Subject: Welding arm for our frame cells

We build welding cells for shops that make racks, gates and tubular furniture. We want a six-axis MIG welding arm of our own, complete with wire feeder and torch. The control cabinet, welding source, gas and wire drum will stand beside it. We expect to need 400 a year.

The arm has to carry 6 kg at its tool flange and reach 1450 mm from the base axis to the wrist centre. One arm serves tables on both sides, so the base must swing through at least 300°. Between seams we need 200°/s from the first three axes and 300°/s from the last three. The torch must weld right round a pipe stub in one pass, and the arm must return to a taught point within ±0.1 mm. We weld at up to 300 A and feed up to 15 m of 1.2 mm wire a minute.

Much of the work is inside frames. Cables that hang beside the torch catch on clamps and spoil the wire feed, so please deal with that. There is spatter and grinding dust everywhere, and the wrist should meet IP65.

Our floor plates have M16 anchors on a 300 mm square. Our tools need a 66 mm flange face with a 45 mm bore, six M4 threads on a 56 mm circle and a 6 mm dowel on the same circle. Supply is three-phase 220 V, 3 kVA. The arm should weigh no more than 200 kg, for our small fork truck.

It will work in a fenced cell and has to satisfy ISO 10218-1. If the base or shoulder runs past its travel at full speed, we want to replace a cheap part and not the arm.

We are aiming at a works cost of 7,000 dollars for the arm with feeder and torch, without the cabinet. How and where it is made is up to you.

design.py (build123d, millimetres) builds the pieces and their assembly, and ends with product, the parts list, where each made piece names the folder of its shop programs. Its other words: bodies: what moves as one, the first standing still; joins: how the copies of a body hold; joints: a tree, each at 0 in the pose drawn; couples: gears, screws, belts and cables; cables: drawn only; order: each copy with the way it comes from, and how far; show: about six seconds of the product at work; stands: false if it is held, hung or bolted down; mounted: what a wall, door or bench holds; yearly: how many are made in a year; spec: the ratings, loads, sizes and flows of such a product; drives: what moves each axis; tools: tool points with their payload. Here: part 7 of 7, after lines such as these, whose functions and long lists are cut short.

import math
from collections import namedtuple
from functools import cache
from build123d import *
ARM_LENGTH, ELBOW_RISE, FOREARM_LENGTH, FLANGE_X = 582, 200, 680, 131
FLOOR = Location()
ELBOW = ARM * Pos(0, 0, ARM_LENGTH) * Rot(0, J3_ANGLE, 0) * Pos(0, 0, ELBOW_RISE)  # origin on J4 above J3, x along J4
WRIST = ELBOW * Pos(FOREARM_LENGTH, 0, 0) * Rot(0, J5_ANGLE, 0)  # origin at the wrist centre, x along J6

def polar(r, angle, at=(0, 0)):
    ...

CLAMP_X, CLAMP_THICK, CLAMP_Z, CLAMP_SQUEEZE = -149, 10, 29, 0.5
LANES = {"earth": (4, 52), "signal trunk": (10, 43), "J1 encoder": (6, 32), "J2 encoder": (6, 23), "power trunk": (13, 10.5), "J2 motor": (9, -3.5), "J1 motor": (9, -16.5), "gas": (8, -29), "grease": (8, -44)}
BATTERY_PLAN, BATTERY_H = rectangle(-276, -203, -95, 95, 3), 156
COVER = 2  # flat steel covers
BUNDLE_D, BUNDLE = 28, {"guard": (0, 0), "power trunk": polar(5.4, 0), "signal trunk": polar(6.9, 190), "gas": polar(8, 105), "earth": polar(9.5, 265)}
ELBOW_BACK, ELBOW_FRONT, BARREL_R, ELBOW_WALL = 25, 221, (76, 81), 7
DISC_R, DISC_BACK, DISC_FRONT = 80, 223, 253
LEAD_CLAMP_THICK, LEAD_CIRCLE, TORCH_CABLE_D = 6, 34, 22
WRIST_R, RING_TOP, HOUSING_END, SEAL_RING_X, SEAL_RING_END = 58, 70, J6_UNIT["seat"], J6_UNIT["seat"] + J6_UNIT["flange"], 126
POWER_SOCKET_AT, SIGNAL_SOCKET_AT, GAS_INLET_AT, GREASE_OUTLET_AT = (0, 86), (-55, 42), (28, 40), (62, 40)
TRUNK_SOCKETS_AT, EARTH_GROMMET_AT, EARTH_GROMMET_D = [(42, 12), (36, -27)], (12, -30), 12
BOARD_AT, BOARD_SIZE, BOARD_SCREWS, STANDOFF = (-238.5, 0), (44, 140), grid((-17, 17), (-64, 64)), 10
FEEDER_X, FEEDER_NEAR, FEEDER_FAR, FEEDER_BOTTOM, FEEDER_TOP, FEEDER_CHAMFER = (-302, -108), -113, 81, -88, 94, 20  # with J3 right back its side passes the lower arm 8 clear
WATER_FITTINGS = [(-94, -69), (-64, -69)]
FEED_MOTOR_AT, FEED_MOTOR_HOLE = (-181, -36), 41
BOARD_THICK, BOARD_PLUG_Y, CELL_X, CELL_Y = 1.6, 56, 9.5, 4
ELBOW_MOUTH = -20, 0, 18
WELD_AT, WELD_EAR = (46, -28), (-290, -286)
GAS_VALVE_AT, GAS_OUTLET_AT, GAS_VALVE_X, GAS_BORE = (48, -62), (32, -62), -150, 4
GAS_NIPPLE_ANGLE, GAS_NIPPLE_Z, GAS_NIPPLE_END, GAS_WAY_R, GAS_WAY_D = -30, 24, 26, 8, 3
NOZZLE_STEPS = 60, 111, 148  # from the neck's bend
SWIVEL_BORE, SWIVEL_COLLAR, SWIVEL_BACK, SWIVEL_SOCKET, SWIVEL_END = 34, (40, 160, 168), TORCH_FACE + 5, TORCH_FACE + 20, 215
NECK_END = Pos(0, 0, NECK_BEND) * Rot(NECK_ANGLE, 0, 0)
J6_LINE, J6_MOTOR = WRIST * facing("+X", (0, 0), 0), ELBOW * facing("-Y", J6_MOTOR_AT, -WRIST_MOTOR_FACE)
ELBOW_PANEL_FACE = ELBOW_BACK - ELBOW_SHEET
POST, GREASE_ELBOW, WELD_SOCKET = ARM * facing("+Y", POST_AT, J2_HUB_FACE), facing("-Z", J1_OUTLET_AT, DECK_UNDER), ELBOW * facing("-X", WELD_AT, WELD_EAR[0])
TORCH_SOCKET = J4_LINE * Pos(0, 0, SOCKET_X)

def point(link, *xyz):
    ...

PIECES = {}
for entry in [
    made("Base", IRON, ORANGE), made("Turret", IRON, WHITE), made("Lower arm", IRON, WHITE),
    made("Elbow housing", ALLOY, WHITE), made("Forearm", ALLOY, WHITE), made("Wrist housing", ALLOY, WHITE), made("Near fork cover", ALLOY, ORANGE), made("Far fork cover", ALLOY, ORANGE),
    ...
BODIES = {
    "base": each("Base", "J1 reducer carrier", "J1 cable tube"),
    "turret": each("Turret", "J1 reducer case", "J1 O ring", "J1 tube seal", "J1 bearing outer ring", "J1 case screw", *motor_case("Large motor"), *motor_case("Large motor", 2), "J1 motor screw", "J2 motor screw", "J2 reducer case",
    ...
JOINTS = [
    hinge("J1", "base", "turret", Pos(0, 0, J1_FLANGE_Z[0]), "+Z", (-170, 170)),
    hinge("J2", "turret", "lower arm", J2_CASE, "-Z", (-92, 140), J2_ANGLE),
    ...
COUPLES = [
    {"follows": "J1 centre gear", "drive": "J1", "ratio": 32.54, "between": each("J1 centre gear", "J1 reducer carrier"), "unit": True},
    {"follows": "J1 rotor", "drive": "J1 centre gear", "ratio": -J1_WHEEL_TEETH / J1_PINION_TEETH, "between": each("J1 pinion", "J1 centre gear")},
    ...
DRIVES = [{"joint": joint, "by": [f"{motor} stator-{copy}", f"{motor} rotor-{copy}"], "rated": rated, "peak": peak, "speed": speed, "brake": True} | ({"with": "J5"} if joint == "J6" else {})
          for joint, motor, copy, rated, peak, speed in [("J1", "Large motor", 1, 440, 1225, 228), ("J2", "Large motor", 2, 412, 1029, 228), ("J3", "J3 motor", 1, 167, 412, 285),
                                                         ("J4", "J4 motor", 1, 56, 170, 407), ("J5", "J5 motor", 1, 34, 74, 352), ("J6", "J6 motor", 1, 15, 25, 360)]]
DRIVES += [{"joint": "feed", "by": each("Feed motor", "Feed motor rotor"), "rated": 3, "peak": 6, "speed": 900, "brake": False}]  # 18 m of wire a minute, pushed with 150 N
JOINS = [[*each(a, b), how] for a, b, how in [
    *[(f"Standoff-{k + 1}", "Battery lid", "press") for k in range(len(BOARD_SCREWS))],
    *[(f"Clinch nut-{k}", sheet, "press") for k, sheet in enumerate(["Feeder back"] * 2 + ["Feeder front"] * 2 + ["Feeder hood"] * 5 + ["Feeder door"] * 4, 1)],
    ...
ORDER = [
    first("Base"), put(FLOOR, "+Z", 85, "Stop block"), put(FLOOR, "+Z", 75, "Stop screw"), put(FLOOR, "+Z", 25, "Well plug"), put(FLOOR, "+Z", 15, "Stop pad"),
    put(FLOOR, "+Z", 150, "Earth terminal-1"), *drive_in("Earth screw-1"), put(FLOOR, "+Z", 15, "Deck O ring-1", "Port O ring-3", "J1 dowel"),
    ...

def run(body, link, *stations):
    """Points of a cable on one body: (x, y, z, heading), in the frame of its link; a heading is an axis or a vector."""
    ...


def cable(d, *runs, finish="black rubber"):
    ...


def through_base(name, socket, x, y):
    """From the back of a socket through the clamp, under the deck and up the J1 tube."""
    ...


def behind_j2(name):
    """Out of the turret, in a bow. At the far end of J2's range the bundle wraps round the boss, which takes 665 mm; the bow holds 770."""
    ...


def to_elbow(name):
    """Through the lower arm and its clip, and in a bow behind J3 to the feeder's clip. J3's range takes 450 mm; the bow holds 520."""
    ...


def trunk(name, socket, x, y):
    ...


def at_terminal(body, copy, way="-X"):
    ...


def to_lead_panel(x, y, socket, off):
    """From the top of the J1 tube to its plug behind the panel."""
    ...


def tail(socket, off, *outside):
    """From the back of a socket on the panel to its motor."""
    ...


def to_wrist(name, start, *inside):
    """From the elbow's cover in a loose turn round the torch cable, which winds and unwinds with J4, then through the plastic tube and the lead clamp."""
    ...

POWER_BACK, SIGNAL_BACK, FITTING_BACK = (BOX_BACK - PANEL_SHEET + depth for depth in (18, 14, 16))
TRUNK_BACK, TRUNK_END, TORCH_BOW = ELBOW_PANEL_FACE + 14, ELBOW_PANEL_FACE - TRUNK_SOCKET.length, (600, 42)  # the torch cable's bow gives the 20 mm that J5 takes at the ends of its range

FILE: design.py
# Supply. The controller stands in its own cabinet (3 kVA, 220 V three-phase) and holds the main fuses, the six servo drivers with their overload trips, the 24 V unit and the safety relay.
#   Motor rail, 0 to 220 V three-phase from one driver for each motor, by the power socket (16 A a pole). Peak currents, for under a second: J1 22 A (two poles a phase) and J2 15 A, by their own
#     4 x 1.5 leads to the lower turret connector (7.5 A a pole: three poles a phase for J1, two for J2, four for the brakes, two for earth), and from there by one tail each;
#     J3 12 A, J4 7.5 A, J5 5 A and J6 3 A, by the power trunk (0.75 mm2 cores) to the lower trunk connector (7.5 A a pole, two poles a phase for J3), and from there by one lead each.
#     Of that connector's 26 poles the motors take 15, the brakes 4 and the motors' earth cores 4.
#   Earth, from the power socket's two earth contacts: 4 mm2 leads to the studs of base and turret, and on from stud to stud across J2, J3 and J4 to lower arm, elbow and forearm. Each motor has its earth core too.
#   Brake rail, 24 V 3 A: one output each for J1, J2 and J3 and one for the three wrist brakes, a pair in each motor lead. The brakes close without current.
#   Encoder rail, 5 V 1 A, and an RS-485 pair from each driver, by the signal socket: J1 and J2 by their own leads and the upper turret connector, J3 to J6 by the signal trunk and the upper trunk connector.
#     Of the signal socket's 32 poles (7.5 A each) the RS-485 pairs take 12, the 5 V 2, the feed motor 4, its tacho 2, the gas valve 2, the shock sensor 2 and the screens 3; 5 are spare.
#   Backup rail, 3.6 V 0.3 mA from the fused cells of the battery board: its lead joins the harness behind the signal socket, and goes on by a pair in each encoder lead.
#   Feeder rail, 24 V 10 A from the welding source's feeder driver, on two poles and two 0.75 mm2 cores each way: the feed motor draws 4.4 A at its rating and 9 A at its peak. The gas valve has
#     its own output, 24 V 0.3 A. Both go by the signal trunk, which they leave at the plug: one lead to the feed motor with its tacho, one to the valve.
#   Welding rail, 14 to 36 V 350 A from the welding source, by the user's dress pack: welding socket at the feeder's back, 70 mm2 lead (355 A at full duty), torch socket, torch cable, rotary joint,
#     contact tip. It returns through the work. The feed unit's nylon frame and nylon pinion keep it off the feed motor and the feeder's case, and the insulating flange off the arm.
#     The case stands on insulators without an earth, as a second barrier: a stray loop of wire that touches it finds no way into the robot's earth leads.
#   Shielding gas: inlet, hose, valve in the feed unit, short hose, nipple and bore of the torch socket, torch cable, diffuser, nozzle. The wire comes from a drum by the user's conduit to the feed unit's inlet.
#   Water: two hoses join the feeder's couplings, for a water-cooled torch; this one is cooled by air and leaves them free.
#   Stop circuit, 24 V on two channels: the stop buttons on cabinet and pendant, and the gate switch. Opening it takes the torque off all drivers, closes the brakes, and stops arc and wire.
#     The torch's shock sensor (through the rotary joint, its own lead beside the torch cable, then the signal trunk) goes to a stop input of the controller. The arm has no fan.
#     The controller's safety unit reads the six encoders, and opens the stop circuit when an axis would pass its range (safety-rated soft limits, ISO 10218-1).
CABLES = [
    cable(13, trunk("power trunk", (POWER_BACK, 14, 78), 11.5, 1), run("elbow", ELBOW, (TRUNK_END, *TRUNK_SOCKETS_AT[1], "+X"))),
    cable(10, trunk("signal trunk", (SIGNAL_BACK, 58, 39), 2, 12.5), run("elbow", ELBOW, (TRUNK_END, TRUNK_SOCKETS_AT[0][0] + 3, 8, "+X"))),
    cable(8, trunk("gas", (FITTING_BACK, -GAS_INLET_AT[0], GAS_INLET_AT[1]), 6.5, -12), run("elbow", ELBOW, (GAS_VALVE_X, *GAS_VALVE_AT, "-X"))),
    cable(6, run("elbow", ELBOW, (GAS_VALVE_X, *GAS_OUTLET_AT, "+X"), (-112, 42, -58, (0.85, 0.4, 0.3)), (-82, 44, -32, (0.3, -0.45, 0.85))),
          run("elbow", TORCH_SOCKET, (*polar(GAS_NIPPLE_END, GAS_NIPPLE_ANGLE), GAS_NIPPLE_Z, (*polar(-1, GAS_NIPPLE_ANGLE), 0)))),
    cable(BUNDLE_D, behind_j2("guard"), to_elbow("guard")),
    cable(17, run("elbow", ELBOW, (WELD_EAR[0] + 16, *WELD_AT, "+X"), (FEEDER_X[1] + 6, *WELD_AT, "+X"))),
    cable(8, run("base", GREASE_ELBOW, (*ELBOW_MOUTH, "-X")), run("base", FLOOR, (CLAMP_X, LANES["grease"][1], CLAMP_Z, "-X"), (FITTING_BACK, -GREASE_OUTLET_AT[0], GREASE_OUTLET_AT[1], "-X")), finish="white rubber"),
    cable(9, through_base("J1 motor", (POWER_BACK, -30, 78), -4, -13), to_lead_panel(-4, -13, 0, -4)), cable(9, tail(0, -4, (-101, 79, 217, "+Y"))),
    cable(6, through_base("J1 encoder", (SIGNAL_BACK, 52, 48), -11, 9), to_lead_panel(-11, 9, 1, -4)), cable(6, tail(1, -4, (-84, 78, 278, (0.25, 0.5, 0.8)), (-70, 96, 317, (0.2, 0.2, 0.95)))),
    cable(9, through_base("J2 motor", (POWER_BACK, -6, 78), -12.5, -4), to_lead_panel(-12.5, -4, 0, 4)),
    cable(9, tail(0, 4, (-110, 72, 252, "+Z"), (-55, 52, 365, (0.55, -0.1, 0.8)), (70, 50, 505, (0.65, 0, 0.75)), (143, 58, 544, "+X"))),
    cable(6, through_base("J2 encoder", (SIGNAL_BACK, 48, 40), -3, 0), to_lead_panel(-3, 0, 1, 4)),
    cable(6, tail(1, 4, (-92, 62, 282, (0.3, 0.1, 0.95)), (-62, 70, 375, (0.35, 0.55, 0.75)), (60, 165, 490, (0.8, 0.25, 0.5)), (144, 174, 520, "+X"))),
    cable(4, run("base", FLOOR, (POWER_BACK, -48, 90, "+X"), (-195, -84, 52, "-Z")), at_terminal("base", 1), finish="green rubber"),
    cable(4, through_base("earth", (POWER_BACK, 48, 90), -6, 6), run("turret", FLOOR, (-6, 6, 170, "+Z"), (-12, -14, 194, (-0.4, -0.9, 0)), (-30, -30, 174, (-0.6, 0, -0.8))), at_terminal("turret", 2), finish="green rubber"),
    cable(4, at_terminal("turret", 3, "+X"), run("turret", FLOOR, (-55, 8, 200, (0.4, 0, 0.9))), behind_j2("earth"), at_terminal("lower arm", 4), finish="green rubber"),
    cable(4, at_terminal("lower arm", 5, "+X"), to_elbow("earth")[1:], run("elbow", ELBOW, (-56, 76, -84, (0.7, 0.7, 0)), (-36, 82, -104, (0, -0.3, -1))), at_terminal("elbow", 6), finish="green rubber"),
    cable(4, at_terminal("elbow", 7, "+X"), run("elbow", ELBOW, (-4, 43, -85, "+Z"), (-2, 23, -47, (0.1, -0.7, 0.7)), (ELBOW_PANEL_FACE - 2, *EARTH_GROMMET_AT, "+X")),
          to_wrist("earth", EARTH_GROMMET_AT, (274, 0, 55, (0, 0.6, 0.8)), (281, 54, 68, "+Y")), at_terminal("forearm", 8), finish="green rubber"),
    cable(5, run("base", FLOOR, (BOARD_AT[0], BOARD_PLUG_Y, BATTERY_H + COVER - STANDOFF - BOARD_THICK, "-Z"), (BOARD_AT[0], 60, 78, "-Z"), (SIGNAL_BACK, 60, 48, "-X"))),
    cable(7, run("elbow", ELBOW, (-12, 48.7, -27, "+Y"), (-8, 78, -60, "-Z"), (0, 80, -142, "-Z"))),
    cable(5, run("elbow", ELBOW, (-12, 54.7, 12, "+Y"), (-8, 110, -55, (0, 0.65, -0.75)), (0, 180, -154, "-Z"))),
    cable(6, run("elbow", ELBOW, (TRUNK_BACK, 32, -32, "+X"), (76, 6, -45, "-Y"))),
    cable(5, run("elbow", ELBOW, (-12, 29.3, 12, (0, -1, -0.5)), (-18, 17, -14, (-0.1, -0.3, -1)), (-23, 2, -50.3, (0, -0.3, -1)))),
    cable(6, to_wrist("J5 motor", (40, -24), (312, 15, 35, "+X"), (345, 20, 35, "+X"), (366, 20, 56, "+Z"))),
    cable(5, to_wrist("J5 encoder", (38, 17), (312, -18, 35, (1, -0.4, 0)), (347, -31, 37, (1, -0.1, 0.2)), (366, -32, 56, "+Z"))),
    cable(6, to_wrist("J6 motor", (32, -22), (292, 0, 57, "+Z"))),
    cable(5, to_wrist("J6 encoder", (46, 15), (281, 24, 53, (0.35, 0.7, 0.6)), (292, 45, 62, "+Y"))),
    cable(5, run("elbow", ELBOW, (TRUNK_END, 36, 16, "-X"), (-110, 28, 14, "-X"), (-170, 22, 60, (-0.4, -0.1, 0.9)), (FEED_MOTOR_AT[0], -2, FEEDER_TOP - 5, "-Y"), (FEED_MOTOR_AT[0], FEED_MOTOR_AT[1] + 20, FEEDER_TOP - 5, "-Y"))),
    cable(4, run("elbow", ELBOW, (TRUNK_END, 45, 19, "-X"), (-95, 66, -20, (-0.7, 0, -0.7)), (GAS_VALVE_X, GAS_VALVE_AT[0] + 6, GAS_VALVE_AT[1] + 14, "-X"))),
    *[cable(8, run("elbow", ELBOW, (FEEDER_X[0] + 16, *p, "+X"), (FEEDER_X[1] - 16, *p, "+X")), finish=f"{colour} rubber") for p, colour in zip(WATER_FITTINGS, ("blue", "red"))],
    cable(3, to_wrist("shock sensor", (44, 6), (440, 15, -4, (1, 0, 0.1)), (TORCH_BOW[0], 14, TORCH_BOW[1] - 6, "+X")), run("wrist", WRIST, (RING_TOP, 13, -5, "+X")),
          run("torch swivel", WRIST, (SWIVEL_BACK, 13, -5, "+X"))),
    cable(TORCH_CABLE_D, run("elbow", ELBOW, (FEEDER_X[1] + 58, 0, 0, "+X"), (ELBOW_BACK + 20, 0, 0, "+X")), run("forearm", ELBOW, (DISC_FRONT, 0, 0, "+X"), (440, 0, 2, (1, 0, 0.1)), (TORCH_BOW[0], 0, TORCH_BOW[1], "+X")),
          run("wrist", WRIST, (RING_TOP, 0, 0, "+X")), run("torch swivel", WRIST, (SWIVEL_SOCKET, 0, 0, "+X"))),
]
product = {
    "name": "Six-axis hollow-wrist MIG welding robot, 1450 mm, 6 kg",
    "yearly": 400,
    "pieces": PIECES,
    "bodies": BODIES,
    "joins": JOINS,
    "joints": JOINTS,
    "couples": COUPLES,
    "drives": DRIVES,
    "tools": [{"on": "Tool flange-1", "at": point(WRIST, FLANGE_X, 0, 0), "payload_kg": 6}],
    "cables": CABLES,
    "order": ORDER,
    "show": [
        {"move": {"J1": -35, "J2": 22, "J3": 8, "J4": 25, "J5": 12, "J6": -180, "torch swivel": 180}, "seconds": 1.5},
        {"move": {"J1": 0, "J2": 30, "J3": -4, "J4": 0, "J5": 10, "J6": 0, "torch swivel": 0, "feed": 720}, "seconds": 1.5, "steady": True},
        {"move": {"J1": 35, "J2": 22, "J3": 8, "J4": -25, "J5": 12, "J6": 180, "torch swivel": -180, "feed": 1440}, "seconds": 1.5, "steady": True},
        {"move": {"J1": 0, "J2": 0, "J3": 0, "J4": 0, "J5": 0, "J6": 0, "torch swivel": 0}, "seconds": 1.5},
    ],
    "stands": False,  # it is bolted down in a guarded cell, whose gate is in the stop circuit: that is what keeps hands from its joints
    "mounted": ["Base-1"],
    "spec": {"grams": 179000, "volts": 220, "watts": 3000, "mates": [["Tool flange-1", "PCD 56"], ["Base-1", "holes 300"]],
             # The gas passes valve, torch socket and torch; the hoses and the torch cable that join them are among the cables.
             "flows": [{"of": "argon", "bar": 4, "in": point(ELBOW, GAS_VALVE_X - 2, *GAS_VALVE_AT), "out": point(ELBOW, GAS_VALVE_X - 2, *GAS_OUTLET_AT), "bore": 3},
                       {"of": "argon", "bar": 0.5, "in": point(TORCH_SOCKET, *polar(GAS_NIPPLE_END - 2, GAS_NIPPLE_ANGLE), GAS_NIPPLE_Z), "out": point(TORCH_SOCKET, *polar(GAS_WAY_R, GAS_NIPPLE_ANGLE), 50), "bore": 2.5},
                       {"of": "argon", "bar": 0.5, "in": point(J6_LINE, 0, 0, 225), "out": point(J6_LINE * NECK_END, 5.5, 0, NOZZLE_STEPS[2] - 4), "bore": 1.8}]},
}
